**Cordless portable vacuum wand with charging stand**

**Who and why**
- Technicians in chip plants and laboratories pick up single silicon wafers by hand. Hoses to a wall vacuum line drag across benches and limit their reach.
- They need a self-contained wand that rests and charges in a bench stand.

**Use**
- Holds wafers up to 300 mm (130 g), with at least 500 mbar below room pressure at a sealed tip.
- Works in one gloved hand and is ready when picked up.
- A thumb releases the wafer with no more than 8 N. The control survives a 30 N push.
- Runs at least 5 hours per charge, recharges overnight and shows the charge left.
- Survives a 1 m drop.

**Size**
- Wand without tip: at most 230 mm long, 40 mm across and 180 g.
- Stand: at most 100 x 100 mm of bench. The docked wand stays up at a 10 degree tilt.

**Surroundings**
- ISO class 3 cleanrooms. Neither the air given off nor repeated docking may shed particles.
- Wiped with water and dilute isopropanol.
- Static drains from the tip to the grounded operator through 10^5 to 10^9 ohm.

**Must fit**
- Our existing tips: round 7 mm press-fit shank, entering 15 mm.
- Ordinary 5 V USB-C supplies.

**Service**
- Battery, filter and seals can be changed on site with hand tools.

**Making**
- 2,000 a year. A premium product: reliability comes before cost, but tooling must stay modest.
- We are a small plastics and fine-mechanics shop. We run single-cavity moulds and assemble by hand.

**Design reasoning**

**What holding a wafer asks for**

A 300 mm wafer weighs 1.3 N. At 600 mbar below ambient, 1.3 / 0.06 = 22 mm² of suction area carries it at its centre; near its rim it also pries at the tip. The hard part for the wand is keeping the vacuum, letting go cleanly and keeping the exhaust clean. I buy an oil-free diaphragm pump rated at 600 mbar, 0.6 l/min and 0.45 W. With electronics the wand draws about 0.5 W, so five hours need 2.5 Wh.

**Which cell fits the length**

Two AAA nickel-metal hydride cells hold about 1.9 Wh, or 3.8 hours: too little. An 18650 lithium cell has ample energy, but it is 65 mm long. In line with the pump it would stretch the wand to about 238 mm, over the limit. An RCR123A, 17 x 34.5 mm, holds 0.8 Ah x 3.7 V = 2.96 Wh and can be bought anywhere.

From the base upward come the charging coil, cell, filter, pump, valve and tip socket, 208 mm in all. The filter capsule and the pump head set the girth. Their farthest points lie 14.9 and 14.0 mm from the axis, where the bore's radius is 15.4 and 14.8 mm. Wall and draft bring the grip to 35 mm.

**A grip without a long seam**

Two half-shells would be easy to fill, but their seam would run along the grip, where alcohol and dirt collect. I use a tubular shell, moulded round a long core, with the works on a chassis that slides in from below. The bore tapers by about 0.55 degrees so that the core draws.

The neck is a separate moulding. It needs pins from several directions, then reaming and tapping, and a spoiled neck should not scrap a shell. It is ultrasonically welded into a pocket in the shoulder, with two ridges round its foot because a drop levers on this joint.

Shell, neck, end cap and button are dissipative polycarbonate, so charge can drain from tip to hand. The tip socket is reamed to 7 H7 with a stop 15 mm down. Two 7 x 1 O-rings in 8.6 mm grooves are squeezed 20% and grip the shank.

**Letting go**

Switching off the pump does not release the wafer, since the pump's one-way flaps keep the tip evacuated. A plain vent would work for heavy wafers, but the running pump would still draw slightly at the tip. I choose a spool valve that opens the tip to the room and also shuts off the pump.

At rest, the front O-ring closes the vent and the rear one stands free in a chamber that joins tip and pump. The thumb moves the spool 3.5 mm. The vent opens after about 1 mm; from about 2.5 mm the rear ring enters its bore and isolates the pump. Neither ring rubs across a port's edge. Stem and tail guide the spool over 10.6 mm, end to end, at rest and over more when pressed, which resists jamming under an off-centre thumb.

The spring has 0.45 mm wire, 3.75 mm mean diameter and eight active coils. Its rate is 70,000 x 0.45⁴ / (8 x 3.75³ x 8) = 0.85 N/mm. Compressed 4.4 mm at rest and 7.9 mm when pressed, it gives 3.7 and 6.7 N. The button's rim stops on the neck, so a hard push does not load the spool's inner end.

The spool is turned stainless steel and the retainer turned PEEK. Both have their sealing diameters cut in one chucking. Retainer, spool and button unscrew as one cartridge, which is exchanged whole when its rings wear.

**Exhaust that never meets the motor**

Blowing the exhaust through the handle and filtering it at a grille would sweep up motor dust, and any leaking seam would bypass the filter. I keep the path closed: pump, hose, filter capsule, rubber boot, a drilled duct in the cap and a vent low on the back, 174 mm below the nose. The H14 medium has about 200 mm² of open area, so 0.6 l/min crosses it at 5 cm/s. The capsule is welded and changed whole.

**Docking without rubbing metal**

Sprung charging pins are cheaper and more efficient, but they rub at every docking and sit in the wiping fluid. I charge by induction through two 2 mm plastic floors. The coils are 4.8 mm apart, each backed by ferrite.

A magnet on the stand's axis works a switch on the control board: docked, the pump stops; lifted, it runs. No start button is needed, and the wand can be docked in any rotation.

**Making 2,000 a year**

- Plastic pieces except the retainer are injection moulded in single-cavity tools. The chassis and bottom plate need only open-and-shut moulds; shell, neck and cap need slides or side pins, and the filter lid needs loose jaws round its barb.
- The two pump mounts and the boot are compression moulded in EPDM. Thin webs in the mounts keep motor buzz from the shell.
- Cell contacts are cut from 0.2 mm spring stainless, folded at four thicknesses' radius and plated for soldering.
- Pump, cell, filter medium, ferrites, magnet, O-rings, lamps, light pipes, inserts and screws are bought.
- The button is bonded over a loose fit. A press fit would leave polycarbonate stressed, and alcohol can crack it.

**Order of assembly**

Weld the neck to the shell and fit the tip rings. Build the valve on the bench, screw it in and leak-test it, then bond light pipes and bezel. Load the chassis with board, contacts, coil, pump group and cell. Slide it in: a funnel guides the suction hose onto the neck's nipple. Close the cap, which presses the boot 0.8 mm onto the duct and pushes the chassis against its stops, and drive two screws. The stand is built up on its bottom plate and closed with four screws.

**Check against the brief**

- **Vacuum, 500 mbar:** the pump is rated at 600. To be tested at the tip. Whether the existing tips resist the 1.3 x 150 = 195 N mm of a wafer held by its rim must be worked out.
- **Release, 8 N:** missed at worst. Fully pressed, the spring's 6.7 N and the rear ring's 1.7 x 6/5 = 2.0 N, less 1.7 N of suction, make 7.0 N by estimate. The thickest permitted cord makes it 8.6 N, a press too quick for suction to return 8.7 N, and both together 10.3 N. Ring squeeze and cord tolerance must come down. To be tested.
- **30 N push:** in the middle, a 17 mm span gives 30 x 17 / 4 = 128 N mm on about 6 mm³, or 21 MPa, against about 60 MPa at yield. The neck does not support the button's left and right edges; a push there loads the bonded hub and is to be tested.
- **Five hours:** met by calculation with a new cell, 2.96 / 0.5 = 5.9 hours. A cell that has lost 15% of its capacity just reaches five; an older one falls short and must be replaced.
- **Overnight charge:** about 165 mA is expected, so 800 / 165 = 4.8 hours plus the final taper. To be tested.
- **Charge display:** met, with three level lamps. Their thresholds are to be tested.
- **Ready when picked up:** provided by the dock switch. Its margin is to be tested. One-handed use in gloves is to be tried too.
- **Size:** met, 208 mm long and 35.2 mm from front to back overall, bezel included.
- **Mass, 180 g:** met by estimate at about 130 g: mouldings 65, pump and cell 38, the rest about 25. To be weighed.
- **Stand:** footprint met at about 85 mm. The feet reach 27.6 mm from the axis toward the nearest tipping edge. With the wand's mass about 103 mm up and its lean in the socket counted, it tips at about 13 degrees, ignoring the stand's helpful weight. Met by estimate.
- **1 m drop:** to be tested. I estimate 11 N m of weld strength against 9 N m, a thin margin; if it breaks, the weld must be widened.
- **Clean exhaust, docking and static path:** to be tested by particle count and resistance measurement.
- **Tips and USB-C:** USB-C is met: the stand draws 1.7 / 5 = 0.34 A, and ordinary supplies give at least 0.5 A. The socket matches the tips' 7 x 15 mm, but a press-fit shank may exceed its H7 bore and stress the polycarbonate. The buyer must give the shank's tolerance. The O-rings' hold on the shank is to be tested.
- **Wiping:** to be tested on the bonded and welded joints.
- **Service:** met for battery and filter, which two screws in the cap make accessible. A thin 10 mm spanner frees the valve. With the button bonded on, a new front ring of 3.2 mm bore would have to stretch by about 86% to pass the spool's 5.94 mm tail, and stretch in fitting is usually kept to 50%. I therefore have the valve stocked as a complete spare, rings in place, and exchanged with the spanner; each change costs a spool, a retainer and a button. The buyer has yet to say if that will do; if not, the button must be made detachable. Even in our shop, before the button is bonded, the front ring stretches by 52% over the 4.85 mm front land, which must shrink to 4.8 mm to keep to 50%; that the ring recovers undamaged is to be tested.
- **Cost:** not costed. Eleven separate plastic moulds would be a lot for this volume. Button, bezel, vent plug, filter cup and filter lid therefore share one mould frame with exchangeable single-cavity inserts, the lid's with its loose jaws. This leaves seven frames to build but adds setting time.

Three weak spots remain. On its return, the spring has 4.2 N where suction takes 1.2 N and the front ring an estimated 1.4 to 1.7 N. The thickest permitted cord could take 3 N, which leaves no margin, so harder or thicker rings must not be fitted, and the lower squeeze called for above must also free the return. The cap's wall is 3.7 mm thick near the seam and about 4.5 mm at front and back, so it cools slowly and may sink; it must be thinned before the mould is cut. And a wand laid on the bench keeps pumping, so it must be stored and shipped in its stand until the control board has an idle shut-off that cannot drop a held wafer.

design.py (build123d, millimetres) builds the pieces and their assembly, and ends with product, the parts list, where each made piece names the folder of its shop programs. Its other words: bodies: what moves as one, the first standing still; joins: how the copies of a body hold; joints: a tree, each at 0 in the pose drawn; lifts_off: kept on by its weight, or free to be pulled out; stops: copies that meet at the end of a range; springs: their two ends; order: each copy with the way it comes from, and how far; show: about six seconds of the product at work; comes_out: pulls right out; yearly: how many are made in a year; spec: the ratings, loads, sizes and flows of such a product; harnesses: wires and cables with their ends, holds and runs, cut to length. Part 1 of 2:

FILE: design.py
"""Cordless wafer vacuum wand, docked in its inductive charging stand."""
from math import cos, radians, sin, tan

from build123d import *


DRAFT = 1
LONG_DRAFT = 0.6  # on long cores and ribs
PLAY = 0.1  # a side, where mouldings are bonded or welded
RIDGE_H = 0.3  # melts down in welding
LOW = (Align.CENTER, Align.CENTER, Align.MIN)

# Wand: heights count from the cap's underside, outlines are (radius, height)
WAND_L, GRIP_R, CAP_H = 208, 17.5, 42
SHOULDER = [(16.55, 138), (16.65, 143.5), (15.4, 149.2), (14.1, 152.8), (12.7, 156.2), (11.3, 158.5), (9.7, 160.3), (7.5, 161.9), (5, 163)]
SHELL_WALL = 1.8
SHELL_BORE_R = GRIP_R - SHELL_WALL
SHOULDER_INSIDE = [(14.75, 143.5), (13.7, 148.5), (12.4, 152.2), (11.1, 155.3), (9.5, 157.5)]
SCOOP_R, SCOOP_AT = 26, (0, -37.3, 159.5)
SHELL_RIB, KEY_RIB_Z, KEY_FLAT_Z, MOUTH_LEAD = 1.1, 126, 52.5, 0.9
FUNNEL_Z, FUNNEL_MOUTH, FUNNEL_THROAT = 144.5, 10, 6.7
SCREW_Z, SCREW_Y = 49, 17.25

CAP_OUTLINE = [(14.5, 0), (16.35, 19), (17.4, CAP_H)]
CAP_FLOOR, CAP_TOP, SPIGOT_R = 2, 54, 15.6
CAP_BORE_R, CAP_LEDGE_R, CAP_WELL_R, CAP_FLAT = 14, 12.6, 11.7, 13
INSERT_D, INSERT_HOLE, INSERT_L = 3, 2.7, 2.5  # over the knurl, and the hole as moulded
DUCT_X, DUCT_Y, DUCT_D, DUCT_BORE = 4.2, 12.95, 3.6, 1.8
VENT_Z, VENT_Y, VENT_SEAT_D, VENT_BORE = 34, 15.3, 10.2, 8
VENT_D, VENT_T, VENT_HOLE_D, VENT_CIRCLE_R, VENT_HOLES = 10, 1.8, 1.2, 2.4, 6
DUCT_L = CAP_TOP - VENT_Z + DUCT_BORE / 2

NECK_Z, NECK_W, NECK_FOOT_W, NECK_DEPTH, NECK_FLAT = 159.5, 12, 13.4, 16, 10
NECK_RIDGE_INSETS = (0.6, 1.4)  # two ridges weld the whole width of the foot's wall
COLLAR_W, FLARE_Z, COLLAR_Z, NOSE_Z, NOSE_D = 16, 183, 190, 194.5, 15
SOCKET_MOUTH_D, SOCKET_D = 10, 7  # reamed H7 for the 7 mm tip shank
SOCKET_DEPTH, SOCKET_STOP_D, SOCKET_RINGS_Z = 15, 6.4, (202.8, 199.5)  # two dry O-rings grip and seal the shank
NIPPLE_D, NIPPLE_BORE, NIPPLE_CONE, BARB_D, BARB_BORE, BARB_L = 4.4, 2.2, 1.5, 4.8, 1.8, 6.5  # for 6 x 4 hose
PORT_D, NIPPLE_TIP_D, NECK_NIPPLE_Z = 1.5, 3, 149

# Valve: depths count from the neck's front flat
VALVE_Z, STROKE = 173, 3.5
BUTTON_D, BUTTON_H, BUTTON_DISH, BUTTON_WALL = 18.5, 5.5, 0.9, 1.4
HUB_D, HUB_DEPTH, GLUE_GROOVE_D, GLUE_GROOVE_W = 6.8, 2, 3.6, 1
STEM_BORE, FRONT_BORE, REAR_BORE, SLIDE_PLAY = 4, 5, 6, 0.06
FRONT_SEAL_END, CHAMBER_DEPTH, REAR_SEAL_START, REAM_DEPTH, BORE_DEPTH = 1.9, 6, 7, 13.3, 14.7
FRONT_LEAD_ANGLE, REAR_LEAD_ANGLE, TIP_PORT_DEPTH = 15, 20, 5.5
THREAD_D, THREAD_PITCH, TAP_DEPTH, THREAD_CHAMFER = 8, 0.75, 4.7, (0.5, 0.3)
RETAINER_D, RETAINER_FLATS, RETAINER_HEAD, RETAINER_L = 11.5, 10, 1.2, 3.5
STEM_L, SPOOL_L, FRONT_LAND_D, MIDDLE_LAND_D, SPOOL_CONE = 7.1, 9.4, 4.85, 5.6, (2.3, 3.3)
POCKET_D, POCKET_FLOOR, CROSS_HOLE_DEPTH, SPOOL_CHAMFER = 4.4, 5.4, 6.4, 0.2
RING_CORD, GROOVE_W, SEAL_RING, GLAND_D = 1, 1.3, 7, 8.6  # tip and retainer seals, squeezed 20%
FRONT_RING, REAR_RING, RING_STRETCH = 3.2, 4.2, 0.05  # 70 Shore A, cord within 0.05, squeezed 12.5% and filmed with PFPE grease
FRONT_GROOVE, REAR_GROOVE = 1.35, 4.15
SPRING_D, SPRING_WIRE, SPRING_FREE = 4.2, 0.45, 13.7
STEM_D, SPOOL_D = STEM_BORE - SLIDE_PLAY, REAR_BORE - SLIDE_PLAY
GROOVES = [(FRONT_RING + RING_STRETCH, FRONT_GROOVE, GROOVE_W), (REAR_RING + RING_STRETCH, REAR_GROOVE, GROOVE_W),
           (GLUE_GROOVE_D, HUB_DEPTH / 2 - STEM_L, GLUE_GROOVE_W)]  # root, depth and width
SPRING_L = BORE_DEPTH - POCKET_FLOOR

BEZEL_Z, BEZEL_L, BEZEL_W, BEZEL_R = 65.2, 21, 9, 17.7
BEZEL_BACK, BEZEL_FLOOR = 16.1, 1.1
WINDOW_W, WINDOW_L, LENS_D, PEEP_D = 4.6, 12, 3, 1.6
LAMP_PITCH = 3.9
CHARGE_LAMP_Z, *LEVEL_LAMPS_Z = [59.5 + k * LAMP_PITCH for k in range(4)]

COIL_D, COIL_BORE, COIL_T, COIL_AIR = 22, 11, 1.2, 0.3
FERRITE_T, COIL_LEAD_R = 1, 10.3
CHASSIS_Z, CHASSIS_TOP, CHASSIS_PLAY = 4.7, 142, 0.4
FORK_W, FORK_MOUTH, FORK_H, SKID_H = 8, 14, 5, 8.7
DECK_Y, DECK_T, DECK_W, DECK_STEP, BULKHEAD = -5.2, 1.5, 25.6, 55, 1.8
CELL_D, CELL_L, POLE_D, POLE_H = 17, 34.5, 5.6, 1.2  # CR123A envelope
CELL_Y, BAY_W, CELL_STOP, CELL_PLAY, FINGER_GAP_Z = 2.5, 17.6, 1.3, 0.5, 19
THERMISTOR_Z, PAD_W, PAD_T = 17, 5, 3
CONTACT_T, CONTACT_W, CONTACT_R, CONTACT_LEAN = 0.2, 5, 0.8, 15
CONTACT_LEAF, CONTACT_TIP, CONTACT_PRESS, TAIL_W, TAIL_L = 8, 1.5, 1, 1, 5
CONTACT_BACK = CELL_Y - DECK_Y - 0.5 + CONTACT_LEAF * cos(radians(CONTACT_LEAN))
CONTACT_REACH = 2 * (CONTACT_R + CONTACT_T) + CONTACT_LEAF * sin(radians(CONTACT_LEAN)) - CONTACT_PRESS
BAY_Z, BAY_L = CHASSIS_Z + BULKHEAD, CELL_L + 2 * CONTACT_REACH
TAILS_Z = (BAY_Z + CONTACT_T / 2, BAY_Z + BAY_L - CONTACT_T / 2)

PUMP_Y, PUMP_Z, OUTLET_X = 2.5, 118, 10.5
HEAD_L, HEAD_W, HEAD_H, MOTOR_D, MOTOR_L = 27, 14, 18, 12, 22
MOUNT_W, MOUNT_R, MOUNT_T, MOUNT_SQUEEZE = 23, 14.9, 5, 0.5
BUFFER_D, BUFFER_H, BOOT_Z, MOUNTS_Z = 14.4, 2, 60.5, (100.5, 113.5)
PIP_R, PIP_ANGLE, BOOT_SQUEEZE = 1.1, 22, 0.8
FILTER_Z, FILTER_L, FILTER_W, FILTER_WALL, SPOUT_BORE = 65, 29, 14, 1.2, 8.8
FILTER_LEDGE, FILTER_H, LID_H, SPOUT_L, MEDIUM_T, MEDIUM_SQUEEZE = 2.7, 4.6, 2.2, 7.5, 1, 0.3
HOSE_D, HOSE_BORE, SUCTION_L = 6, 4, 19
EXHAUST_Z = FILTER_Z + FILTER_H + LID_H
EXHAUST_L = PUMP_Z - EXHAUST_Z

BOARD_W, BOARD_T, BOARD_Z, BOARD_TOP, BOARD_LIFT = 16, 1, 4.8, 120, 1.5
BOARD_Y = DECK_Y - DECK_T - BOARD_LIFT
BOARD_SCREWS_Z, BOSS_D, PILOT_D, BOARD_HOLE = (53.3, 90), 4.6, 1.8, 2.6
LAMP_LEGS, LAMP_HOLE, TAIL_HOLE = 2.54, 0.9, 1.3
COIL_SOCKET_Z, PUMP_SOCKET_Z = 24, 79

# Stand: heights count from its underside
STAND_R, STAND_TOP_R, STAND_H = 43.4, 32.8, 38  # to the corners before rounding
STAND_FOOT_ROUND, STAND_TOP_ROUND = 2.5, 4
STAND_WALL, DOCK_Z, DOCK_PLAY, PLATE_R = 2, 19.5, 0.4, 39.3
FOOT_D, FOOT_H, FOOT_CIRCLE_R = 10, 2, 33
POST_GRID, POST_Z, POST_D, POST_PILOT_D = (42, 26, 2, 2), 25, 6.2, 2.4
WELL_D, WELL_BORE, WELL_HOLE = 10.2, 7.2, 3.4
MAGNET_D, MAGNET_H, PEDESTAL_D, CHARGER_BORE = 6, 5, 16, 17
SENDER_TOP = DOCK_Z - STAND_WALL - COIL_AIR
PEDESTAL_H = SENDER_TOP - COIL_T - FERRITE_T
CHARGER_Z, CHARGER_T, CHARGER_W, CHARGER_FRONT, CHARGER_BACK = 7, 1.6, 30, -28, 36.8
CHARGER_SCREWS = [(-10.5, 28), (10.5, 28), (0, -24)]
USB_W, USB_H, USB_Z = 13, 7, 10.2  # clears the 12.4 x 6.5 grip of a USB-C plug


def turned(*outline):
    """A body of revolution about Z from (radius, height) corners."""
    with BuildPart() as body:
        with BuildSketch(Plane.XZ):
            Polygon(*outline, align=None)
        revolve(axis=Axis.Z)
    return body.part


def pin(d, start, end, draft=LONG_DRAFT):
    """A round pin on Z, d across at start, that narrows toward end."""
    return turned((0, start), (d / 2, start), (d / 2 - abs(end - start) * tan(radians(draft)), end), (0, end))


def tube(d, bore, length):
    return turned((bore / 2, 0), (d / 2, 0), (d / 2, length), (bore / 2, length))


def corners(sketch, *points):
    return [sketch.vertices().sort_by_distance((*point, 0))[0] for point in points]


def neck_section(width, play=0.0):
    """The neck's outline across its axis: flats front and back, corners cut at 45 degrees."""
    with BuildSketch() as section:
        Rectangle(width + 2 * play, NECK_DEPTH + 2 * play)
        chamfer(section.vertices(), (width - NECK_FLAT) / 2)
        fillet(section.edges().filter_by(Axis.X).vertices(), 1.5)
    return section.sketch


def weld_ridge(outline):
    """The energy director of an ultrasonic weld: it hangs under z = 0, along an outline."""
    with BuildPart() as ridge:
        extrude(offset(outline, RIDGE_H + 0.05, mode=Mode.PRIVATE), amount=-RIDGE_H, taper=45)
        extrude(offset(outline, -RIDGE_H - 0.05, mode=Mode.PRIVATE), amount=-RIDGE_H, taper=-45, mode=Mode.SUBTRACT)
    return ridge.part


def shell_room():
    """What the long core forms: the bore, less a flat that backs the bezel and keys the cap, stop and key ribs for the chassis, and a funnel."""
    roof, mouth, throat = SHOULDER_INSIDE[-1][1], FUNNEL_MOUTH / 2, FUNNEL_THROAT / 2
    with BuildPart() as room:
        with BuildSketch(Plane.YZ):
            with BuildLine():
                Polyline(SHOULDER_INSIDE[-1], (0, roof), (0, CAP_H), (SHELL_BORE_R + MOUTH_LEAD, CAP_H), (SHELL_BORE_R, CAP_H + 2 * MOUTH_LEAD), SHOULDER_INSIDE[0])
                Spline(*SHOULDER_INSIDE)
            make_face()
        revolve(axis=Axis.Z)
        with Locations(SCOOP_AT):
            Cylinder(SCOOP_R + SHELL_WALL, 2 * GRIP_R, rotation=(0, 90, 0), mode=Mode.SUBTRACT)
        with Locations(Pos(0, BEZEL_FLOOR - BEZEL_BACK, KEY_FLAT_Z) * Rot(-LONG_DRAFT, 0, 0)):
            Box(GRIP_R, 2, roof - KEY_FLAT_Z, align=(Align.CENTER, Align.MAX, Align.MIN), mode=Mode.SUBTRACT)
        with BuildSketch(Plane.XY.offset(CHASSIS_TOP)):
            with GridLocations(27, 0, 2, 1):
                Rectangle(5, SHELL_RIB)
        extrude(amount=20, taper=-LONG_DRAFT, mode=Mode.SUBTRACT)
        with BuildSketch(Plane.XY.offset(KEY_RIB_Z)):
            with Locations((0, 13)), GridLocations(FORK_W - SHELL_RIB - 0.4, 0, 2, 1):
                Rectangle(SHELL_RIB, 5)
        extrude(amount=NECK_Z - KEY_RIB_Z, taper=-LONG_DRAFT, mode=Mode.SUBTRACT)
        with Locations((0, PUMP_Y)):  # centres the suction hose before it meets the nipple
            add(turned((mouth, FUNNEL_Z), (mouth + 0.6, FUNNEL_Z), (mouth + 0.8, NECK_Z), (throat - 0.1, NECK_Z), (throat, NECK_NIPPLE_Z - 0.5)), mode=Mode.SUBTRACT)
    return room.part


def neck_pocket(height):
    """The neck's seat in the shoulder, and the hole for its nipple."""
    with BuildPart() as pocket:
        with BuildSketch(Plane.XY.offset(NECK_Z)):
            add(neck_section(NECK_FOOT_W, PLAY))
        extrude(amount=height)
        with Locations((0, PUMP_Y)):
            add(pin(HOSE_D, NECK_Z, SHOULDER_INSIDE[-1][1]))
    return pocket.part


def make_shell():
    with BuildPart() as shell:
        with BuildSketch(Plane.YZ):
            with BuildLine():
                Polyline(SHOULDER[-1], (0, SHOULDER[-1][1]), (0, CAP_H), (GRIP_R, CAP_H), SHOULDER[0])
                Spline(*SHOULDER, tangents=[(0, 1), (-1, 0.3)])
            make_face()
        revolve(axis=Axis.Z)
        with Locations(SCOOP_AT):
            Cylinder(SCOOP_R, 2 * GRIP_R, rotation=(0, 90, 0), mode=Mode.SUBTRACT)
        add(shell_room(), mode=Mode.SUBTRACT)
        add(neck_pocket(5), mode=Mode.SUBTRACT)
        with BuildSketch(Plane.XZ.offset(BEZEL_BACK)), Locations((0, BEZEL_Z)):  # bezel seat
            SlotOverall(BEZEL_L + 2 * PLAY, BEZEL_W + 2 * PLAY, rotation=90)
        extrude(amount=2, mode=Mode.SUBTRACT)
        with BuildSketch(Plane.XZ.offset(BEZEL_BACK)):  # light pipes
            with Locations(*[(0, z) for z in LEVEL_LAMPS_Z]):
                Circle(LENS_D / 2 - 0.2)
            with Locations((0, CHARGE_LAMP_Z)):
                Circle(PEEP_D / 2 - 0.2)
        extrude(amount=-2, mode=Mode.SUBTRACT)
        with Locations(*screw_places(SCREW_Y)):
            CounterSinkHole(1.1, 2.25, 3, 90)  # ISO 10642 M2
    return shell.part


def screw_places(radius):
    """Front and back of the cap's spigot, Z pointing outward."""
    return [Pos(0, -side * radius, SCREW_Z) * Rot(side * 90, 0, 0) for side in (1, -1)]


def neck_flanks(inset):
    """The neck seen from the front: a waist that flares into the shoulder and the collar."""
    foot, waist, collar = (width / 2 - inset for width in (NECK_FOOT_W, NECK_W, COLLAR_W))
    with BuildSketch() as flanks:
        with BuildLine():
            Polyline((0, NECK_Z), (foot, NECK_Z), (foot, NECK_Z + 3))
            TangentArc((waist, NECK_Z + 6), (foot, NECK_Z + 3), tangent=(0, -1))
            Line((waist, NECK_Z + 6), (waist, FLARE_Z))
            Spline((waist, FLARE_Z), (collar, COLLAR_Z), tangents=[(0, 1), (0, 1)], tangent_scalars=[1.5, 0.6])
            Polyline((collar, COLLAR_Z), (collar, WAND_L), (0, WAND_L))
            mirror(about=Plane.YZ)
        make_face()
    return flanks.sketch


def make_neck(stock=0.0):
    """With stock: as moulded, before the tip socket and the valve's seats are cut."""
    nose_r, well_z, hollow_z = NOSE_D / 2, VALVE_Z + 5.5, VALVE_Z - 5.5
    with BuildPart() as neck:
        for y in (-NECK_DEPTH, 0, NECK_DEPTH):  # flanks drafted both ways from the parting
            with BuildSketch(Plane.XZ.offset(y)):
                add(neck_flanks(abs(y) * tan(radians(DRAFT))))
        loft(ruled=True)
        with BuildSketch(Plane.XY.offset(NECK_Z)):
            add(neck_section(COLLAR_W + 1))
        extrude(amount=WAND_L - NECK_Z, mode=Mode.INTERSECT)
        with BuildSketch(Plane.YZ) as nose:
            Polygon((0, NECK_Z), (nose_r + 3, NECK_Z), (nose_r + 3, NOSE_Z - 3.5), (nose_r, NOSE_Z), (nose_r, WAND_L), (0, WAND_L), align=None)
            fillet(corners(nose, (nose_r, WAND_L), (nose_r, NOSE_Z)), 1.2)
        revolve(axis=Axis.Z, mode=Mode.INTERSECT)
        with BuildSketch(Plane.XY.offset(NECK_Z)):  # cored foot
            with Locations((0, -1)):
                RectangleRounded(NECK_W - 4, NECK_DEPTH - 6, 1)
        extrude(amount=hollow_z - NECK_Z, taper=DRAFT, mode=Mode.SUBTRACT)
        with Locations((0, 0, NECK_Z)):
            add([weld_ridge(neck_section(NECK_FOOT_W, -inset)) for inset in NECK_RIDGE_INSETS])
        with Locations(Pos(0, PUMP_Y, hollow_z) * Rot(180, 0, 0)):
            add(nipple(hollow_z - NECK_NIPPLE_Z))
        add(tip_socket(stock), mode=Mode.SUBTRACT)
        if not stock:
            with Locations(*[(0, 0, z) for z in SOCKET_RINGS_Z]):
                Cylinder(GLAND_D / 2, GROOVE_W, mode=Mode.SUBTRACT)
        add(pin(SOCKET_STOP_D, WAND_L - SOCKET_DEPTH, well_z), mode=Mode.SUBTRACT)
        with Locations((0, TIP_PORT_DEPTH - NECK_DEPTH / 2)):  # tip port
            add(pin(PORT_D, WAND_L - SOCKET_DEPTH, VALVE_Z, 0.5), mode=Mode.SUBTRACT)
        with Locations((0, PUMP_Y)):  # pump port
            add(pin(NIPPLE_BORE, NECK_NIPPLE_Z, VALVE_Z), mode=Mode.SUBTRACT)
        add(valve_bore(stock), mode=Mode.SUBTRACT)
    return neck.part


def tip_socket(stock):
    """Mouth cone, parallel land and depth stop. Stock on the land tapers, for draft."""
    mouth, land, stop_z = SOCKET_MOUTH_D / 2, (SOCKET_D - stock) / 2, WAND_L - SOCKET_DEPTH
    return turned((0, WAND_L), (mouth, WAND_L), (land, WAND_L - (mouth - land) / tan(radians(30))), (land - 0.8 * stock, stop_z),
                  (SOCKET_D / 2 - 1, stop_z - 1), (0, stop_z - 1))


def valve_place(depth):
    """On the valve's axis, Z pointing into the neck."""
    return Pos(0, depth - NECK_DEPTH / 2, VALVE_Z) * Rot(-90, 0, 0)


def flare(length, angle=REAR_LEAD_ANGLE):
    """What a lead-in for an O-ring gains in radius over its length."""
    return length * tan(radians(angle))


def valve_bore(stock):
    """Gland, thread, chamber, lead-in, seal bore and spring seat. Stock on the seal bore tapers, for draft."""
    gland, chamber, seal = GLAND_D / 2, (THREAD_D - THREAD_PITCH) / 2, REAR_BORE / 2
    thread = [(chamber + 0.05, GROOVE_W)] if stock else [(THREAD_D / 2, GROOVE_W), (THREAD_D / 2, TAP_DEPTH), (chamber, TAP_DEPTH)]
    return valve_place(0) * turned((0, 0), (gland + 0.15, 0), (gland - stock, 0.3 + 2 * stock), (gland - stock, GROOVE_W), *thread, (chamber, CHAMBER_DEPTH),
                                   (seal + flare(REAR_SEAL_START - CHAMBER_DEPTH), CHAMBER_DEPTH), (seal - flare(stock), REAR_SEAL_START + stock),
                                   (seal - stock, REAM_DEPTH), (POCKET_D / 2, BORE_DEPTH), (0, BORE_DEPTH))


def nipple(length):
    """The neck's plug-in nipple. It is smooth, since the hose comes and goes with the chassis; its cone finds the hose."""
    r = NIPPLE_D / 2
    return turned((0, 0), (r + length * tan(radians(LONG_DRAFT)), 0), (r, length - NIPPLE_CONE), (NIPPLE_TIP_D / 2, length), (0, length))


def barb():
    """A hose barb, not yet bored."""
    r, crest = HOSE_BORE / 2, BARB_L - NIPPLE_CONE
    return turned((0, 0), (r + 0.1, 0), (r + 0.1, crest), (BARB_D / 2, crest), (r - 0.2, BARB_L), (0, BARB_L))


def make_button():
    """Its hub slips over the stem and is bonded with epoxy, so that no stress stands in it."""
    r, floor = BUTTON_D / 2, BUTTON_H - BUTTON_DISH - BUTTON_WALL
    bore, hub_floor = (STEM_D + PLAY) / 2, STEM_L - STROKE
    hub_end = hub_floor - HUB_DEPTH
    with BuildPart() as button:
        with BuildSketch(Plane.XZ) as section:
            with BuildLine():
                TangentArc((0, BUTTON_H - BUTTON_DISH), (r - 1.5, BUTTON_H), tangent=(1, 0))
                Polyline((r - 1.5, BUTTON_H), (r - 0.1, BUTTON_H), (r, 0), (r - BUTTON_WALL, 0), (r - BUTTON_WALL - 0.1, BUTTON_H - BUTTON_WALL - 0.2),
                         (HUB_D / 2 + 0.1, floor), (HUB_D / 2, hub_end), (bore, hub_end), (bore, hub_floor), (0, hub_floor), (0, BUTTON_H - BUTTON_DISH))
            make_face()
            fillet(corners(section, (r, BUTTON_H), (r - 1.5, BUTTON_H)), 1.1)
            fillet(corners(section, (r - BUTTON_WALL, floor), (HUB_D / 2, floor)), 0.5)
        revolve(axis=Axis.Z)
    return button.part


def make_spool():
    """It bears at both ends: the stem in the retainer, and the hollow tail, which holds the spring and passes the air, in the neck."""
    stem, front, middle, tail = (d / 2 for d in (STEM_D, FRONT_LAND_D, MIDDLE_LAND_D, SPOOL_D))
    with BuildPart() as spool:
        add(turned((0, -STEM_L), (stem, -STEM_L), (stem, 0), (front, 0), (front, SPOOL_CONE[0]), (middle, SPOOL_CONE[1]),
                   (middle, REAR_GROOVE), (tail, REAR_GROOVE), (tail, SPOOL_L), (0, SPOOL_L)))
        rims = spool.edges().filter_by(GeomType.CIRCLE).sort_by(Axis.Z)
        chamfer([rims[0], rims[-1]], SPOOL_CHAMFER)
        for root, depth, width in GROOVES:
            with Locations((0, 0, depth - width / 2)):
                add(tube(REAR_BORE, root, width), mode=Mode.SUBTRACT)
        add(pin(POCKET_D, SPOOL_L, POCKET_FLOOR, 0), mode=Mode.SUBTRACT)
        with Locations((0, 0, CROSS_HOLE_DEPTH)), PolarLocations(tail, 4):
            Cylinder(PORT_D / 2, tail, rotation=(0, 90, 0), mode=Mode.SUBTRACT)
    return spool.part


def make_retainer():
    """It screws into the neck on an O-ring, and comes out with spool and button. The hexagon's flats guide the stem, and its corners let room air in."""
    head, gland, thread, seal = (d / 2 for d in (RETAINER_D, SEAL_RING, THREAD_D, FRONT_BORE))
    with BuildPart() as retainer:
        add(turned((0, -RETAINER_HEAD), (head, -RETAINER_HEAD), (head, 0), (gland, 0), (gland, GROOVE_W), (thread, GROOVE_W),
                   (thread, RETAINER_L - THREAD_CHAMFER[1]), (thread - THREAD_CHAMFER[0], RETAINER_L),
                   (seal + flare(RETAINER_L - FRONT_SEAL_END, FRONT_LEAD_ANGLE), RETAINER_L), (seal, FRONT_SEAL_END), (seal, 0), (0, 0)))
        Box(RETAINER_FLATS, 2 * RETAINER_D, 2 * RETAINER_D, mode=Mode.INTERSECT)  # for a thin spanner
        with BuildSketch():
            RegularPolygon(STEM_BORE / 2, 6, major_radius=False)
        extrude(amount=-RETAINER_HEAD, mode=Mode.SUBTRACT)
    return retainer.part


def make_spring():
    return tube(SPRING_D, SPRING_D - 2 * SPRING_WIRE, SPRING_L)


def make_bezel():
    with BuildPart() as bezel:
        with BuildSketch():
            SlotOverall(BEZEL_L, BEZEL_W, rotation=90)
        extrude(amount=2, taper=DRAFT)
        with Locations((0, 0, -BEZEL_BACK)):  # crowned like the grip
            Cylinder(BEZEL_R, 2 * BEZEL_L, rotation=(90, 0, 0), mode=Mode.INTERSECT)
        fillet(bezel.faces().sort_by(Axis.Z)[-1].edges(), 0.3)
        with BuildSketch():
            with Locations((0, LEVEL_LAMPS_Z[1] - BEZEL_Z)):
                RectangleRounded(WINDOW_W, WINDOW_L, 0.5)
            with Locations((0, CHARGE_LAMP_Z - BEZEL_Z)):
                Circle(PEEP_D / 2 + 0.2)
        extrude(amount=2, mode=Mode.SUBTRACT)
    return bezel.part


def vent_pocket(length):
    """The plug's seat, a blind room under its holes, and the port from the duct."""
    with BuildPart() as pocket:
        with Locations(Pos(0, VENT_Y, VENT_Z) * Rot(-90, 0, 0)):
            Cylinder(VENT_SEAT_D / 2, length, align=LOW)
            add(pin(VENT_BORE, 0, -1, 0))
            with Locations((DUCT_X, 0)):
                add(pin(PORT_D, 0, DUCT_Y - VENT_Y, 0))
    return pocket.part


def make_cap(as_moulded=False):
    """A duct drilled down its back wall leads the filtered air to the vent. The inserts widen their moulded holes as they melt in."""
    ledge = CHASSIS_Z - CHASSIS_PLAY
    with BuildPart() as room:
        add(turned((0, CAP_FLOOR), (CAP_WELL_R - 0.1, CAP_FLOOR), (CAP_WELL_R, ledge), (CAP_LEDGE_R, ledge), (CAP_BORE_R, CAP_TOP), (0, CAP_TOP)))
        with BuildSketch(Plane.XY.offset(CAP_TOP)):  # two flats back the inserts
            Rectangle(2 * GRIP_R, 2 * CAP_FLAT)
        extrude(amount=-CAP_TOP, taper=LONG_DRAFT, mode=Mode.INTERSECT)
        with Locations((DUCT_X, DUCT_Y)):  # the duct's rib also keeps the cell in its cradle
            add(pin(DUCT_D, CAP_TOP, 0, -LONG_DRAFT), mode=Mode.SUBTRACT)
    with BuildPart() as cap:
        with BuildSketch(Plane.XZ) as section:
            with BuildLine():
                ThreePointArc(*CAP_OUTLINE)
                Polyline(CAP_OUTLINE[-1], (0, CAP_H), (0, 0), CAP_OUTLINE[0])
            make_face()
            fillet(corners(section, CAP_OUTLINE[0]), 2)
        revolve(axis=Axis.Z)
        add(pin(2 * SPIGOT_R, CAP_H, CAP_TOP))
        add(room.part, mode=Mode.SUBTRACT)
        with Locations((0, BEZEL_FLOOR - BEZEL_BACK + 0.15, KEY_FLAT_Z - 0.3)):  # key flat: the cap goes on one way round
            Box(GRIP_R, 2, 2, align=(Align.CENTER, Align.MAX, Align.MIN), mode=Mode.SUBTRACT)
        with Locations(*screw_places(SPIGOT_R)):
            Hole((INSERT_HOLE if as_moulded else INSERT_D) / 2, 4)
        if not as_moulded:
            with Locations((DUCT_X, DUCT_Y, CAP_TOP)):
                Hole(DUCT_BORE / 2, DUCT_L)
        add(vent_pocket(3), mode=Mode.SUBTRACT)
    return cap.part


def make_vent_plug():
    with BuildPart() as plug:
        add(pin(VENT_D, 0, VENT_T))
        fillet(plug.edges().sort_by(Axis.Z)[-1], 0.6)
        with PolarLocations(VENT_CIRCLE_R, VENT_HOLES):
            Hole(VENT_HOLE_D / 2)
    return plug.part


def make_chassis():
    """A flat deck: cell bay, mount pockets and bulkheads behind it, board rails, bosses and a skid in front."""
    back, front = Plane.ZX.offset(DECK_Y), Plane.XZ.offset(-DECK_Y)
    narrow, bay_middle = BAY_W + 2 * DECK_T, (BAY_Z + BAY_L / 2, 0)
    pockets, fork_z = [(z, 0) for z in (BOOT_Z, *MOUNTS_Z)], CHASSIS_TOP - FORK_H
    with BuildPart() as chassis:
        with BuildSketch(back), Locations(*pockets):
            Rectangle(MOUNT_T + 2.4, DECK_W)
        extrude(amount=4, taper=DRAFT)
        with BuildSketch(back), Locations(*pockets):
            Rectangle(MOUNT_T - MOUNT_SQUEEZE, MOUNT_W - MOUNT_SQUEEZE)
        extrude(amount=5, taper=-DRAFT, mode=Mode.SUBTRACT)
        with BuildSketch(back), Locations((BOOT_Z + (MOUNT_T + BULKHEAD) / 2 - 0.1, 0)):  # backs the boot against the cap's push
            Rectangle(BULKHEAD, DECK_W)
        extrude(amount=21, taper=LONG_DRAFT)
        with BuildSketch() as way:  # motor and filter touch rubber only
            with Locations((0, PUMP_Y - BUFFER_D / 2 - 0.2)):
                Trapezoid(BUFFER_D + 0.8, 24, 90 + LONG_DRAFT, align=(Align.CENTER, Align.MIN))
            fillet(way.vertices().group_by(Axis.Y)[0], BUFFER_D / 2 - 0.2)
        extrude(amount=CHASSIS_TOP, mode=Mode.SUBTRACT)
        with BuildSketch(back):
            Polygon((fork_z, FORK_W / 2), (fork_z + 1, FORK_W / 2), (CHASSIS_TOP, FORK_MOUTH / 2), (CHASSIS_TOP, DECK_W / 2), (CHASSIS_TOP - BULKHEAD, DECK_W / 2),
                    (CHASSIS_TOP - BULKHEAD, FORK_MOUTH / 2 + 0.9), (fork_z, FORK_W / 2 + 1.5), align=None)  # a flared fork finds the shell's key ribs
            mirror(about=Plane.XZ)
            with Locations(bay_middle):
                Rectangle(BAY_L + 2 * BULKHEAD, narrow)
        extrude(amount=21, dir=back.z_dir, taper=LONG_DRAFT)
        with BuildSketch(front), Locations((0, CHASSIS_TOP - BULKHEAD / 2)):  # skid: the mounts press it on the shell
            Rectangle(BOARD_W - 2, BULKHEAD)
        extrude(amount=SKID_H, taper=DRAFT)
        with BuildSketch(back), Locations((CHASSIS_Z - 0.5, 0)):  # pilot for ferrite and coil
            Rectangle(3, 3)
        extrude(amount=-2 * DECK_Y, taper=LONG_DRAFT)
        with BuildSketch(back), Locations(bay_middle):
            Rectangle(BAY_L, BAY_W)
        extrude(amount=22, taper=-LONG_DRAFT, mode=Mode.SUBTRACT)
        with BuildSketch(Plane.YZ), Locations((11, FINGER_GAP_Z)):  # finger gaps: the cell is lifted by its lower end
            Trapezoid(22, 20, 80, rotation=90)
        extrude(amount=narrow, both=True, mode=Mode.SUBTRACT)
        with BuildSketch(back), Locations((bay_middle[0] - POLE_H / 2, 0)):  # stops at the can's ends keep a knock off the contacts
            with GridLocations(CELL_L - POLE_H + CELL_PLAY + CELL_STOP, BAY_W - 4, 2, 2):
                Rectangle(CELL_STOP, 5)
        extrude(amount=CELL_D / 2, taper=LONG_DRAFT)
        foot_r, head_r = CAP_LEDGE_R - 0.3, SHOULDER_INSIDE[0][0] - 0.2
        add(turned((0, 0), (foot_r, 0), (foot_r, DECK_STEP), (head_r, DECK_STEP), (head_r, NECK_Z), (0, NECK_Z)), mode=Mode.INTERSECT)
        with Locations((DUCT_X, DUCT_Y)):  # passes the cap's duct
            Cylinder(DUCT_D / 2 + 0.75, CAP_TOP, align=LOW, mode=Mode.SUBTRACT)
        with BuildSketch(front):
            Polygon((0, CHASSIS_Z), (narrow / 2, CHASSIS_Z), (narrow / 2, DECK_STEP - 2), (DECK_W / 2, DECK_STEP), (DECK_W / 2, CHASSIS_TOP), (0, CHASSIS_TOP), align=None)
            mirror(about=Plane.YZ)
        extrude(amount=DECK_T, taper=DRAFT)
        with BuildSketch(front.offset(DECK_T)):  # rails
            with Locations((0, CAP_H)), GridLocations(BOARD_W + 2, 0, 2, 1):
                Rectangle(1.3, CHASSIS_TOP - CAP_H - 1, align=(Align.CENTER, Align.MIN))
        extrude(amount=BOARD_LIFT + BOARD_T, taper=DRAFT)
        with BuildSketch(front.offset(DECK_T)):  # the board's bosses and rests
            with Locations(*[(0, z) for z in BOARD_SCREWS_Z]):
                Circle(BOSS_D / 2)
            with Locations((0, COIL_SOCKET_Z), (0, BOARD_TOP - 3)):
                Rectangle(10, 1.2)
        extrude(amount=BOARD_LIFT, taper=DRAFT)
        with Locations(*[Pos(0, BOARD_Y, z) * Rot(-90, 0, 0) for z in BOARD_SCREWS_Z]):
            add(pin(BOSS_D, DECK_Y - BOARD_Y, 6))
            Hole(PILOT_D / 2, 6)
        with Locations((0, CELL_Y, bay_middle[0] - POLE_H / 2)):  # cradle
            Cylinder(CELL_D / 2, CELL_L, mode=Mode.SUBTRACT)
        with BuildSketch(front):  # windows for the thermal pad, the pump's socket and the contacts' tails
            with Locations((0, bay_middle[0] - POLE_H / 2)):
                Rectangle(PAD_W + 0.6, CELL_L)
            with Locations((0, PUMP_SOCKET_Z)):
                RectangleRounded(8, 8, 1)
            with Locations((0, BAY_Z + 0.6), (0, BAY_Z + BAY_L - 0.6)):
                Rectangle(TAIL_W + 0.6, 1.2)
        extrude(amount=DECK_T, mode=Mode.SUBTRACT)
    return chassis.part


def make_contact():
    """A folded leaf, as it stands free. Its back lies on z = 0, its shoulders stand on y = 0, and its tail goes on into the board."""
    bend_r = CONTACT_R + CONTACT_T / 2
    with BuildPart() as contact:
        with BuildLine(Plane.YZ) as path:
            back = Line((0, CONTACT_T / 2), (CONTACT_BACK, CONTACT_T / 2))
            fold = JernArc(back @ 1, back % 1, bend_r, 180 - CONTACT_LEAN)
            leaf = Line(fold @ 1, fold @ 1 + (fold % 1) * CONTACT_LEAF)
            nose = JernArc(leaf @ 1, leaf % 1, bend_r, 3 * CONTACT_LEAN)
            Line(nose @ 1, nose @ 1 + (nose % 1) * CONTACT_TIP)
        with BuildSketch(Plane.XZ):
            Rectangle(CONTACT_W, CONTACT_T, align=(Align.CENTER, Align.MIN))
        sweep(path=path.wire())
        Box(TAIL_W, TAIL_L, CONTACT_T, align=(Align.CENTER, Align.MAX, Align.MIN))
    return contact.part


def mount_outline():
    with BuildSketch() as outline:
        Circle(MOUNT_R)
        with Locations((0, DECK_Y)):
            Rectangle(MOUNT_W, 2 * MOUNT_R, align=(Align.CENTER, Align.MIN), mode=Mode.INTERSECT)
    return outline.sketch


def make_mount():
    with BuildPart() as mount:
        with BuildSketch() as outline:
            add(mount_outline())
            with Locations((OUTLET_X, PUMP_Y)):
                Circle(HOSE_D / 2 + 0.1, mode=Mode.SUBTRACT)
            fillet(outline.vertices(), 0.6)
            with PolarLocations(SHELL_BORE_R - PIP_R, 2, 90 - PIP_ANGLE, 4 * PIP_ANGLE):  # pips wedge in the shell's taper and take up the chassis's play
                Circle(PIP_R)
            with Locations((0, PUMP_Y)):
                Circle((MOTOR_D - MOUNT_SQUEEZE) / 2, mode=Mode.SUBTRACT)
        extrude(amount=MOUNT_T / 2, both=True)
        with Locations((0, PUMP_Y)):  # a buffer for the pump's head: it takes the push of plugging in
            add(tube(BUFFER_D, MOTOR_D - MOUNT_SQUEEZE, MOUNT_T / 2 + BUFFER_H))
        chamfer(mount.edges().group_by(Axis.Z)[-1].sort_by(SortBy.RADIUS)[0], 0.5)  # lead-in
        with BuildSketch(Plane.XY.offset(0.8)) as relief:  # a thin web keeps the motor's buzz from the shell
            Circle(MOUNT_R - 1.5)
            with Locations((0, PUMP_Y)):
                Circle(MOTOR_D / 2 + 1.5, mode=Mode.SUBTRACT)
            with Locations((0, PUMP_Y + 4.7)):
                Rectangle(MOUNT_W - 3, MOUNT_R, align=(Align.CENTER, Align.MIN), mode=Mode.INTERSECT)
            fillet(relief.vertices(), 0.5)
        pocket = extrude(amount=MOUNT_T, mode=Mode.PRIVATE)
        add([pocket, pocket.mirror(Plane.XY)], mode=Mode.SUBTRACT)
    return mount.part


def boot_passage(start):
    """Cored from the flat side, where the filter's spout blanks it off."""
    return Pos(DUCT_X, 0, 0) * Rot(-90, 0, 0) * pin(DUCT_BORE + 0.2, start, DUCT_Y, 0)


def make_boot():
    """It holds the filter's spout in a blind socket and leads the air to a leg that seals on the cap's duct and presses the chassis against its stops."""
    top = MOUNT_T / 2 + BUFFER_H
    with BuildPart() as boot:
        with BuildSketch() as outline:
            add(mount_outline())
            fillet(outline.vertices(), 0.6)
        extrude(amount=MOUNT_T / 2, both=True)
        with Locations((0, PUMP_Y)):
            Cylinder(BUFFER_D / 2, 2 * top)
            add(pin(MOTOR_D - MOUNT_SQUEEZE, top, top - SPOUT_L - 0.2, 0), mode=Mode.SUBTRACT)
        chamfer(boot.edges().group_by(Axis.Z)[-1].sort_by(SortBy.RADIUS)[0], 0.5)  # lead-in
        with Locations((DUCT_X, DUCT_Y)):
            add(pin(DUCT_D + 0.2, MOUNT_T / 2, CAP_TOP - BOOT_SQUEEZE - BOOT_Z, 0))
            add(pin(DUCT_BORE, 1.1, CAP_TOP - BOOT_SQUEEZE - BOOT_Z, 0), mode=Mode.SUBTRACT)
        add(boot_passage(DECK_Y), mode=Mode.SUBTRACT)
    return boot.part


def filter_outline(inset):
    with BuildSketch() as outline:
        SlotOverall(FILTER_L - 2 * inset, FILTER_W - 2 * inset)
    return outline.sketch


def make_filter_cup():
    with BuildPart() as cup:
        for inset, floor in ((0, 0), (FILTER_WALL, FILTER_LEDGE), (2 * FILTER_WALL, FILTER_WALL)):
            with BuildSketch(Plane.XY.offset(FILTER_H)):
                add(filter_outline(inset))
            extrude(amount=floor - FILTER_H, taper=DRAFT, mode=Mode.SUBTRACT if inset else Mode.ADD)
        add(pin(MOTOR_D, 0, -SPOUT_L))
        add(pin(SPOUT_BORE, FILTER_WALL, -SPOUT_L), mode=Mode.SUBTRACT)
        with BuildSketch(Plane.XY.offset(-SPOUT_L)):  # a slot opens on the boot's passage, either way round
            Rectangle(2 * MOTOR_D, 3.4, rotation=45)
        extrude(amount=SPOUT_L - 3.2, taper=3, mode=Mode.SUBTRACT)
    return cup.part


def make_filter_lid():
    """Its tongue enters the cup and squeezes the medium's rim onto the ledge."""
    tongue = FILTER_H - FILTER_LEDGE - MEDIUM_T + MEDIUM_SQUEEZE
    with BuildPart() as lid:
        extrude(filter_outline(0), amount=LID_H, taper=DRAFT)
        extrude(filter_outline(FILTER_WALL + PLAY), amount=-tongue, taper=DRAFT)
        add(weld_ridge(filter_outline(FILTER_WALL / 2)))
        with BuildSketch(Plane.XY.offset(-tongue)):
            add(filter_outline(2 * FILTER_WALL))
        extrude(amount=tongue + LID_H - FILTER_WALL, taper=DRAFT, mode=Mode.SUBTRACT)
        with Locations((OUTLET_X, 0, LID_H)):
            add(barb())
            add(pin(BARB_BORE, -LID_H, BARB_L), mode=Mode.SUBTRACT)
    return lid.part


def make_suction_hose():
    return tube(HOSE_D, HOSE_BORE, SUCTION_L)


def make_exhaust_hose():
    return tube(HOSE_D, HOSE_BORE, EXHAUST_L)


def make_coil():
    return tube(COIL_D, COIL_BORE, COIL_T)


def make_control_board():
    with BuildPart() as board:
        with BuildSketch():
            with Locations((0, BOARD_Z)):
                Rectangle(BOARD_W, BOARD_TOP - BOARD_Z, align=(Align.CENTER, Align.MIN))
            with Locations(*[(0, z) for z in BOARD_SCREWS_Z]):
                Circle(BOARD_HOLE / 2, mode=Mode.SUBTRACT)
            with Locations(*[(0, z) for z in TAILS_Z]):
                Circle(TAIL_HOLE / 2, mode=Mode.SUBTRACT)
            with Locations(*[(0, z) for z in (CHARGE_LAMP_Z, *LEVEL_LAMPS_Z)]), GridLocations(LAMP_LEGS, 0, 2, 1):
                Circle(LAMP_HOLE / 2, mode=Mode.SUBTRACT)
        extrude(amount=BOARD_T)
    return board.part


def charger_outline():
    right = [(CHARGER_W / 2, CHARGER_FRONT), (CHARGER_W / 2, CHARGER_BACK - 3), (CHARGER_W / 2 - 7, CHARGER_BACK)]
    return right + [(-x, y) for x, y in reversed(right)]


def make_stand_board():
    with BuildPart() as board:
        with BuildSketch():
            Polygon(*charger_outline(), align=None)
            Circle(CHARGER_BORE / 2, mode=Mode.SUBTRACT)
            with Locations(*CHARGER_SCREWS):
                Circle(BOARD_HOLE / 2, mode=Mode.SUBTRACT)
        extrude(amount=CHARGER_T)
    return board.part


def usb_opening(length):
    with BuildPart() as opening:
        with BuildSketch(Plane.ZX.offset(CHARGER_BACK)), Locations((USB_Z, 0)):
            RectangleRounded(USB_H, USB_W, 2)
        extrude(amount=length)
    return opening.part


def make_stand_shell():
    dock = [(r + DOCK_PLAY, z + DOCK_Z) for r, z in CAP_OUTLINE]
    roof, under, rim_r = STAND_H - STAND_WALL, DOCK_Z - STAND_WALL, PLATE_R + 0.2
    eaves, dock_top, dock_foot = (STAND_TOP_R - 1.5, roof), (dock[1][0] + STAND_WALL, roof), (dock[0][0] + STAND_WALL, under)
    with BuildPart() as stand:
        with BuildSketch(Plane.XZ) as section:
            with BuildLine():
                ThreePointArc(*dock)
                Polyline(dock[-1], (STAND_TOP_R, STAND_H), (STAND_R, 0), (rim_r, 0), (rim_r - 0.1, 7), eaves, dock_top, dock_foot, (0, under), (0, DOCK_Z), dock[0])
            make_face()
            Rectangle(2 * STAND_R, 2 * STAND_H, mode=Mode.INTERSECT)
            fillet(corners(section, (STAND_TOP_R, STAND_H)), STAND_TOP_ROUND)
            fillet(corners(section, (STAND_R, 0)), STAND_FOOT_ROUND)
            fillet(corners(section, eaves, dock_foot), STAND_WALL)
            fillet(corners(section, dock[0], (dock[1][0], STAND_H), dock_top), 0.6)
        revolve(axis=Axis.Z)
        with GridLocations(*POST_GRID):
            add(pin(POST_D, roof, POST_Z))
            add(pin(POST_PILOT_D, POST_Z, roof), mode=Mode.SUBTRACT)
        add(usb_opening(10), mode=Mode.SUBTRACT)
    return stand.part


def make_bottom_plate():
    with BuildPart() as plate:
        add(pin(2 * PLATE_R, 0, STAND_WALL, DRAFT))
        add(pin(PEDESTAL_D, STAND_WALL, PEDESTAL_H))  # the ferrite's seat
        add(pin(PEDESTAL_D - 2.6, PEDESTAL_H, STAND_WALL), mode=Mode.SUBTRACT)
        with BuildSketch(Plane.XY.offset(SENDER_TOP)):  # the magnet's pocket, with ribs that centre ferrite and coil
            Circle(MAGNET_D / 2 + 1.3)
            with PolarLocations(0, 2, angular_range=180):
                Rectangle(COIL_BORE - 0.3, 1.2)
        extrude(amount=STAND_WALL - SENDER_TOP, taper=-LONG_DRAFT)
        add(pin(MAGNET_D + 2 * PLAY, SENDER_TOP, SENDER_TOP - MAGNET_H), mode=Mode.SUBTRACT)
        add(pin(MAGNET_D - 1, SENDER_TOP, STAND_WALL), mode=Mode.SUBTRACT)
        with GridLocations(*POST_GRID):  # screw wells
            add(pin(WELL_D, STAND_WALL, POST_Z, DRAFT))
            add(pin(WELL_BORE, 0, POST_Z - STAND_WALL, DRAFT), mode=Mode.SUBTRACT)
            Hole(WELL_HOLE / 2)
        with Locations(*CHARGER_SCREWS):
            add(pin(BOSS_D + 0.2, STAND_WALL, CHARGER_Z))
            add(pin(PILOT_D, CHARGER_Z, 1.4), mode=Mode.SUBTRACT)
    return plate.part


# Bought parts
def make_pump():
    with BuildPart() as pump:
        with BuildSketch():
            SlotOverall(HEAD_L, HEAD_W)
        extrude(amount=HEAD_H)
        with Locations((0, 0, -MOTOR_L)):
            Cylinder(MOTOR_D / 2, MOTOR_L, align=LOW)
        with Locations(Pos(0, 0, HEAD_H), Pos(OUTLET_X, 0, 0) * Rot(180, 0, 0)):
            add(barb())
            Hole(BARB_BORE / 2, HEAD_H / 2)
        with Locations((OUTLET_X / 2, 0, HEAD_H / 2)):
            Box(OUTLET_X + 3, 3, 3, mode=Mode.SUBTRACT)
    return pump.part


def make_cell():
    return turned((0, 0), (CELL_D / 2, 0), (CELL_D / 2, CELL_L - POLE_H), (POLE_D / 2, CELL_L - POLE_H), (POLE_D / 2, CELL_L), (0, CELL_L))


def make_medium():
    with BuildPart() as medium:
        extrude(filter_outline(FILTER_WALL + 0.1), amount=MEDIUM_T)
    return medium.part


def make_ferrite():
    with BuildPart() as ferrite:
        add(tube(COIL_D, COIL_BORE, FERRITE_T))
        with Locations((0, COIL_D / 2)):  # notch for the coil's leads
            Box(4, 5, FERRITE_T, align=LOW, mode=Mode.SUBTRACT)
    return ferrite.part


def make_lamp():
    with BuildPart() as lamp:
        Cylinder(1.5, 5.15, align=LOW)
        fillet(lamp.edges().sort_by(Axis.Z)[-1], 1.4)
        Cylinder(1.9, 1, align=LOW)
        with Locations((0, 0, -2)), GridLocations(LAMP_LEGS, 0, 2, 1):  # legs, clipped
            Box(0.5, 0.5, 2, align=LOW)
    return lamp.part


def make_light_pipe(d):
    with BuildPart() as pipe:
        Cylinder(d / 2, 1.4, align=LOW)
        fillet(pipe.edges().sort_by(Axis.Z)[-1], 0.4 * d)
        add(pin(d - 0.4 - 2 * PLAY, 0, -BEZEL_FLOOR, 0))
    return pipe.part


def make_ring(bore):
    return Torus((bore + RING_CORD) / 2, RING_CORD / 2)


def make_insert():
    return turned((1, 0), (INSERT_D / 2, 0), (INSERT_D / 2, -INSERT_L), (1, -INSERT_L))


def make_cap_screw():
    with BuildPart() as screw:
        add(turned((0, 0), (2.24, 0), (1, -1.24), (1, -4), (0, -4)))
        with BuildSketch():
            RegularPolygon(0.65, 6, major_radius=False)
        extrude(amount=-0.9, mode=Mode.SUBTRACT)
    return screw.part

def make_tapping_screw(d, length, head_d, head_h):
    with BuildPart() as screw:
        add(turned((0, head_h), (head_d / 2, head_h), (head_d / 2, 0), (d / 2, 0), (d / 2, 0.8 * d - length), (0.1 * d, -length), (0, -length)))
        fillet(screw.edges().sort_by(Axis.Z)[-1], head_h / 2)
        with Locations((0, 0, head_h)), PolarLocations(0, 2, angular_range=180):
            Box(d, 0.5, head_h, mode=Mode.SUBTRACT)
    return screw.part


WAND_Z = FOOT_H + DOCK_Z

if __name__ == "__main__":
    stand, wand = Pos(0, 0, FOOT_H), Pos(0, 0, WAND_Z)
    to_front, to_back, over = Rot(90, 0, 0), Rot(-90, 0, 0), Rot(180, 0, 0)
    on_board = wand * Pos(0, BOARD_Y - BOARD_T, 0) * to_front
    on_bezel = wand * Pos(0, -BEZEL_BACK, 0) * to_front
    on_pump = wand * Pos(0, PUMP_Y, 0)
    coil, ferrite, contact, mount, lamp, cap_screw = make_coil(), make_ferrite(), make_contact(), make_mount(), make_lamp(), make_cap_screw()
    board_screw, stand_screw = make_tapping_screw(2.2, 6.5, 4.2, 1.8), make_tapping_screw(2.9, 9.5, 5.5, 2.4)
    seal, insert, foot = make_ring(SEAL_RING), make_insert(), pin(FOOT_D, 0, -FOOT_H, 20)
    assembly = Compound(children=[
        stand * make_stand_shell(),  # Stand shell-1
        stand * make_bottom_plate(),  # Bottom plate-1
        stand * Pos(0, 0, CHARGER_Z) * make_stand_board(),  # Stand board-1
        *[stand * Pos(x, y, CHARGER_Z + CHARGER_T) * board_screw for x, y in CHARGER_SCREWS],  # Board screw
        stand * Pos(0, 0, SENDER_TOP - MAGNET_H) * pin(MAGNET_D, 0, MAGNET_H, 0),  # Magnet-1
        stand * Pos(0, 0, PEDESTAL_H) * ferrite,  # Ferrite shield-1
        stand * Pos(0, 0, PEDESTAL_H + FERRITE_T) * coil,  # Coil-1
        *[stand * place * Pos(0, 0, POST_Z - STAND_WALL) * over * stand_screw for place in GridLocations(*POST_GRID)],  # Stand screw
        *[stand * place * foot for place in PolarLocations(FOOT_CIRCLE_R, 4, 45)],  # Foot
        wand * make_shell(),  # Handle shell-1
        wand * make_neck(),  # Neck-1
        *[wand * Pos(0, 0, z) * seal for z in SOCKET_RINGS_Z],  # Tip O-ring
        wand * valve_place(POCKET_FLOOR) * make_spring(),  # Spring-1
        wand * valve_place(0) * make_spool(),  # Spool-1
        wand * valve_place(FRONT_GROOVE) * make_ring(FRONT_RING),  # O-ring-1
        wand * valve_place(REAR_GROOVE) * make_ring(REAR_RING),  # Rear O-ring-1
        wand * valve_place(0) * make_retainer(),  # Retainer-1
        wand * valve_place(GROOVE_W / 2) * seal,  # Retainer O-ring-1
        wand * valve_place(-STROKE) * over * make_button(),  # Button-1
        on_bezel * Pos(0, BEZEL_Z) * make_bezel(),  # Bezel-1
        *[on_bezel * Pos(0, z) * make_light_pipe(LENS_D) for z in LEVEL_LAMPS_Z],  # Level lens
        on_bezel * Pos(0, CHARGE_LAMP_Z) * make_light_pipe(PEEP_D),  # Charge lens-1
        wand * make_chassis(),  # Chassis-1
        wand * Pos(0, BOARD_Y, 0) * to_front * make_control_board(),  # Control board-1
        *[on_board * Pos(0, z) * board_screw for z in BOARD_SCREWS_Z],  # Board screw
        *[on_board * Pos(0, z) * lamp for z in LEVEL_LAMPS_Z],  # Level LED
        on_board * Pos(0, CHARGE_LAMP_Z) * lamp,  # Charge LED-1
        wand * Pos(0, DECK_Y, BAY_Z) * contact,  # Cell contact-1
        wand * Pos(0, DECK_Y, BAY_Z + BAY_L) * Rot(0, 180, 0) * contact,  # Cell contact-2
        wand * Pos(0, CELL_Y, BAY_Z + CONTACT_REACH) * make_cell(),  # Cell-1
        wand * Pos(0, BOARD_Y, THERMISTOR_Z) * to_back * Box(PAD_W, PAD_W, PAD_T, align=LOW),  # Thermal pad-1
        wand * Pos(0, 0, CHASSIS_Z) * over * ferrite,  # Ferrite shield-2
        wand * Pos(0, 0, CHASSIS_Z - FERRITE_T) * over * coil,  # Coil-2
        on_pump * Pos(0, 0, PUMP_Z) * make_pump(),  # Pump-1
        *[wand * Pos(0, 0, z) * mount for z in MOUNTS_Z],  # Mount
        wand * Pos(0, 0, BOOT_Z) * make_boot(),  # Outlet boot-1
        on_pump * Pos(0, 0, PUMP_Z + HEAD_H) * make_suction_hose(),  # Suction hose-1
        on_pump * Pos(OUTLET_X, 0, EXHAUST_Z) * make_exhaust_hose(),  # Exhaust hose-1
        on_pump * Pos(0, 0, FILTER_Z) * make_filter_cup(),  # Filter cup-1
        on_pump * Pos(0, 0, FILTER_Z + FILTER_LEDGE) * make_medium(),  # Filter medium-1
        on_pump * Pos(0, 0, FILTER_Z + FILTER_H) * make_filter_lid(),  # Filter lid-1
        wand * make_cap(),  # End cap-1
        wand * Pos(0, VENT_Y, VENT_Z) * to_back * make_vent_plug(),  # Vent plug-1
        *[wand * place * insert for place in screw_places(CAP_FLAT + INSERT_L)],  # Insert
        *[wand * place * cap_screw for place in screw_places(SCREW_Y)],  # Cap screw
    ])


def copies(name, *numbers):
    return [f"{name}-{n}" for n in numbers]


def put(names, way, travel):
    return {"put": names if isinstance(names, list) else [names], "from": way, "travel": travel}


def made(folder, material, finish, **more):
    return {"folder": folder, "material": material, "finish": finish, **more}


def valve_thread(male, start, end):
    return [{"male": male, "d": THREAD_D, "pitch": THREAD_PITCH, "from": start, "to": end}]


def leads(name, unit, at, out, board, socket, nets, length, amps, after=None):
    """A unit's two leads, plugged into a board."""
    return {"name": name, "after": after or unit, "runs": [["unit", length, "plug"]],
            "ends": {"unit": {"on": unit, "by": "lead", "at": at, "out": out, "row": [1, 0, 0], "pitch": 1}, "plug": {"board": board, "ref": socket}},
            "wires": [[net, f"unit.{k}", f"plug.{k}", "AWG28 " + ("black" if net in ("GND", "PUMP") else "red"), amps] for k, net in enumerate(nets, 1)]}


UP, DOWN, FRONT, BACK = [0, 0, 1], [0, 0, -1], [0, -1, 0], [0, 1, 0]
BLACK, BLUE, GREY = "#1c1c1e plastic", "#1f5aa8 plastic", "#46505e plastic"
VALVE_AT = [0, 0, WAND_Z + VALVE_Z]

product = {
    "name": "Cordless wafer vacuum wand with charging stand",
    "yearly": 2000,
    "pieces": {
        "Stand shell": made("stand_shell", "PC ESD", BLACK),
        "Bottom plate": made("bottom_plate", "PC ESD", BLACK),
        "Stand board": made("stand_board", "FR4", "green plastic"),
        "Coil": made("coil", "copper winding", "copper"),
        "Handle shell": made("shell", "PC ESD", BLACK),
        "Neck": made("neck", "PC ESD", BLACK, threads=valve_thread(False, [0, GROOVE_W - NECK_DEPTH / 2, VALVE_Z], [0, TAP_DEPTH - NECK_DEPTH / 2, VALVE_Z])),
        "Spring": made("spring", "stainless steel 304", "stainless steel"),
        "Spool": made("spool", "stainless steel 303", "stainless steel"),
        "Retainer": made("retainer", "PEEK", BLACK, threads=valve_thread(True, [0, 0, GROOVE_W], [0, 0, RETAINER_L])),
        "Button": made("button", "PC ESD", BLUE),
        "Bezel": made("bezel", "PC ESD", BLUE),
        "Chassis": made("chassis", "PC", BLACK),
        "Control board": made("control_board", "FR4", "black plastic"),
        "Cell contact": made("contact", "stainless spring steel 301", "nickel", flexible=True),
        "Mount": made("mount", "rubber EPDM", "black rubber"),
        "Outlet boot": made("boot", "rubber EPDM", "black rubber"),
        "Suction hose": made("suction_hose", "rubber PU", "#7fb2d8 plastic"),
        "Exhaust hose": made("exhaust_hose", "rubber PU", "#7fb2d8 plastic"),
        "Filter cup": made("filter_cup", "PC", "white plastic"),
        "Filter lid": made("filter_lid", "PC", "white plastic"),
        "End cap": made("cap", "PC ESD", GREY),
        "Vent plug": made("vent_plug", "PC ESD", BLUE),
        "Pump": {"bought": "oil-free micro diaphragm vacuum pump with DC motor, 3.7 V 0.45 W, 600 mbar, 0.6 l/min", "material": "PPS and steel", "finish": "grey plastic", "grams": 20},
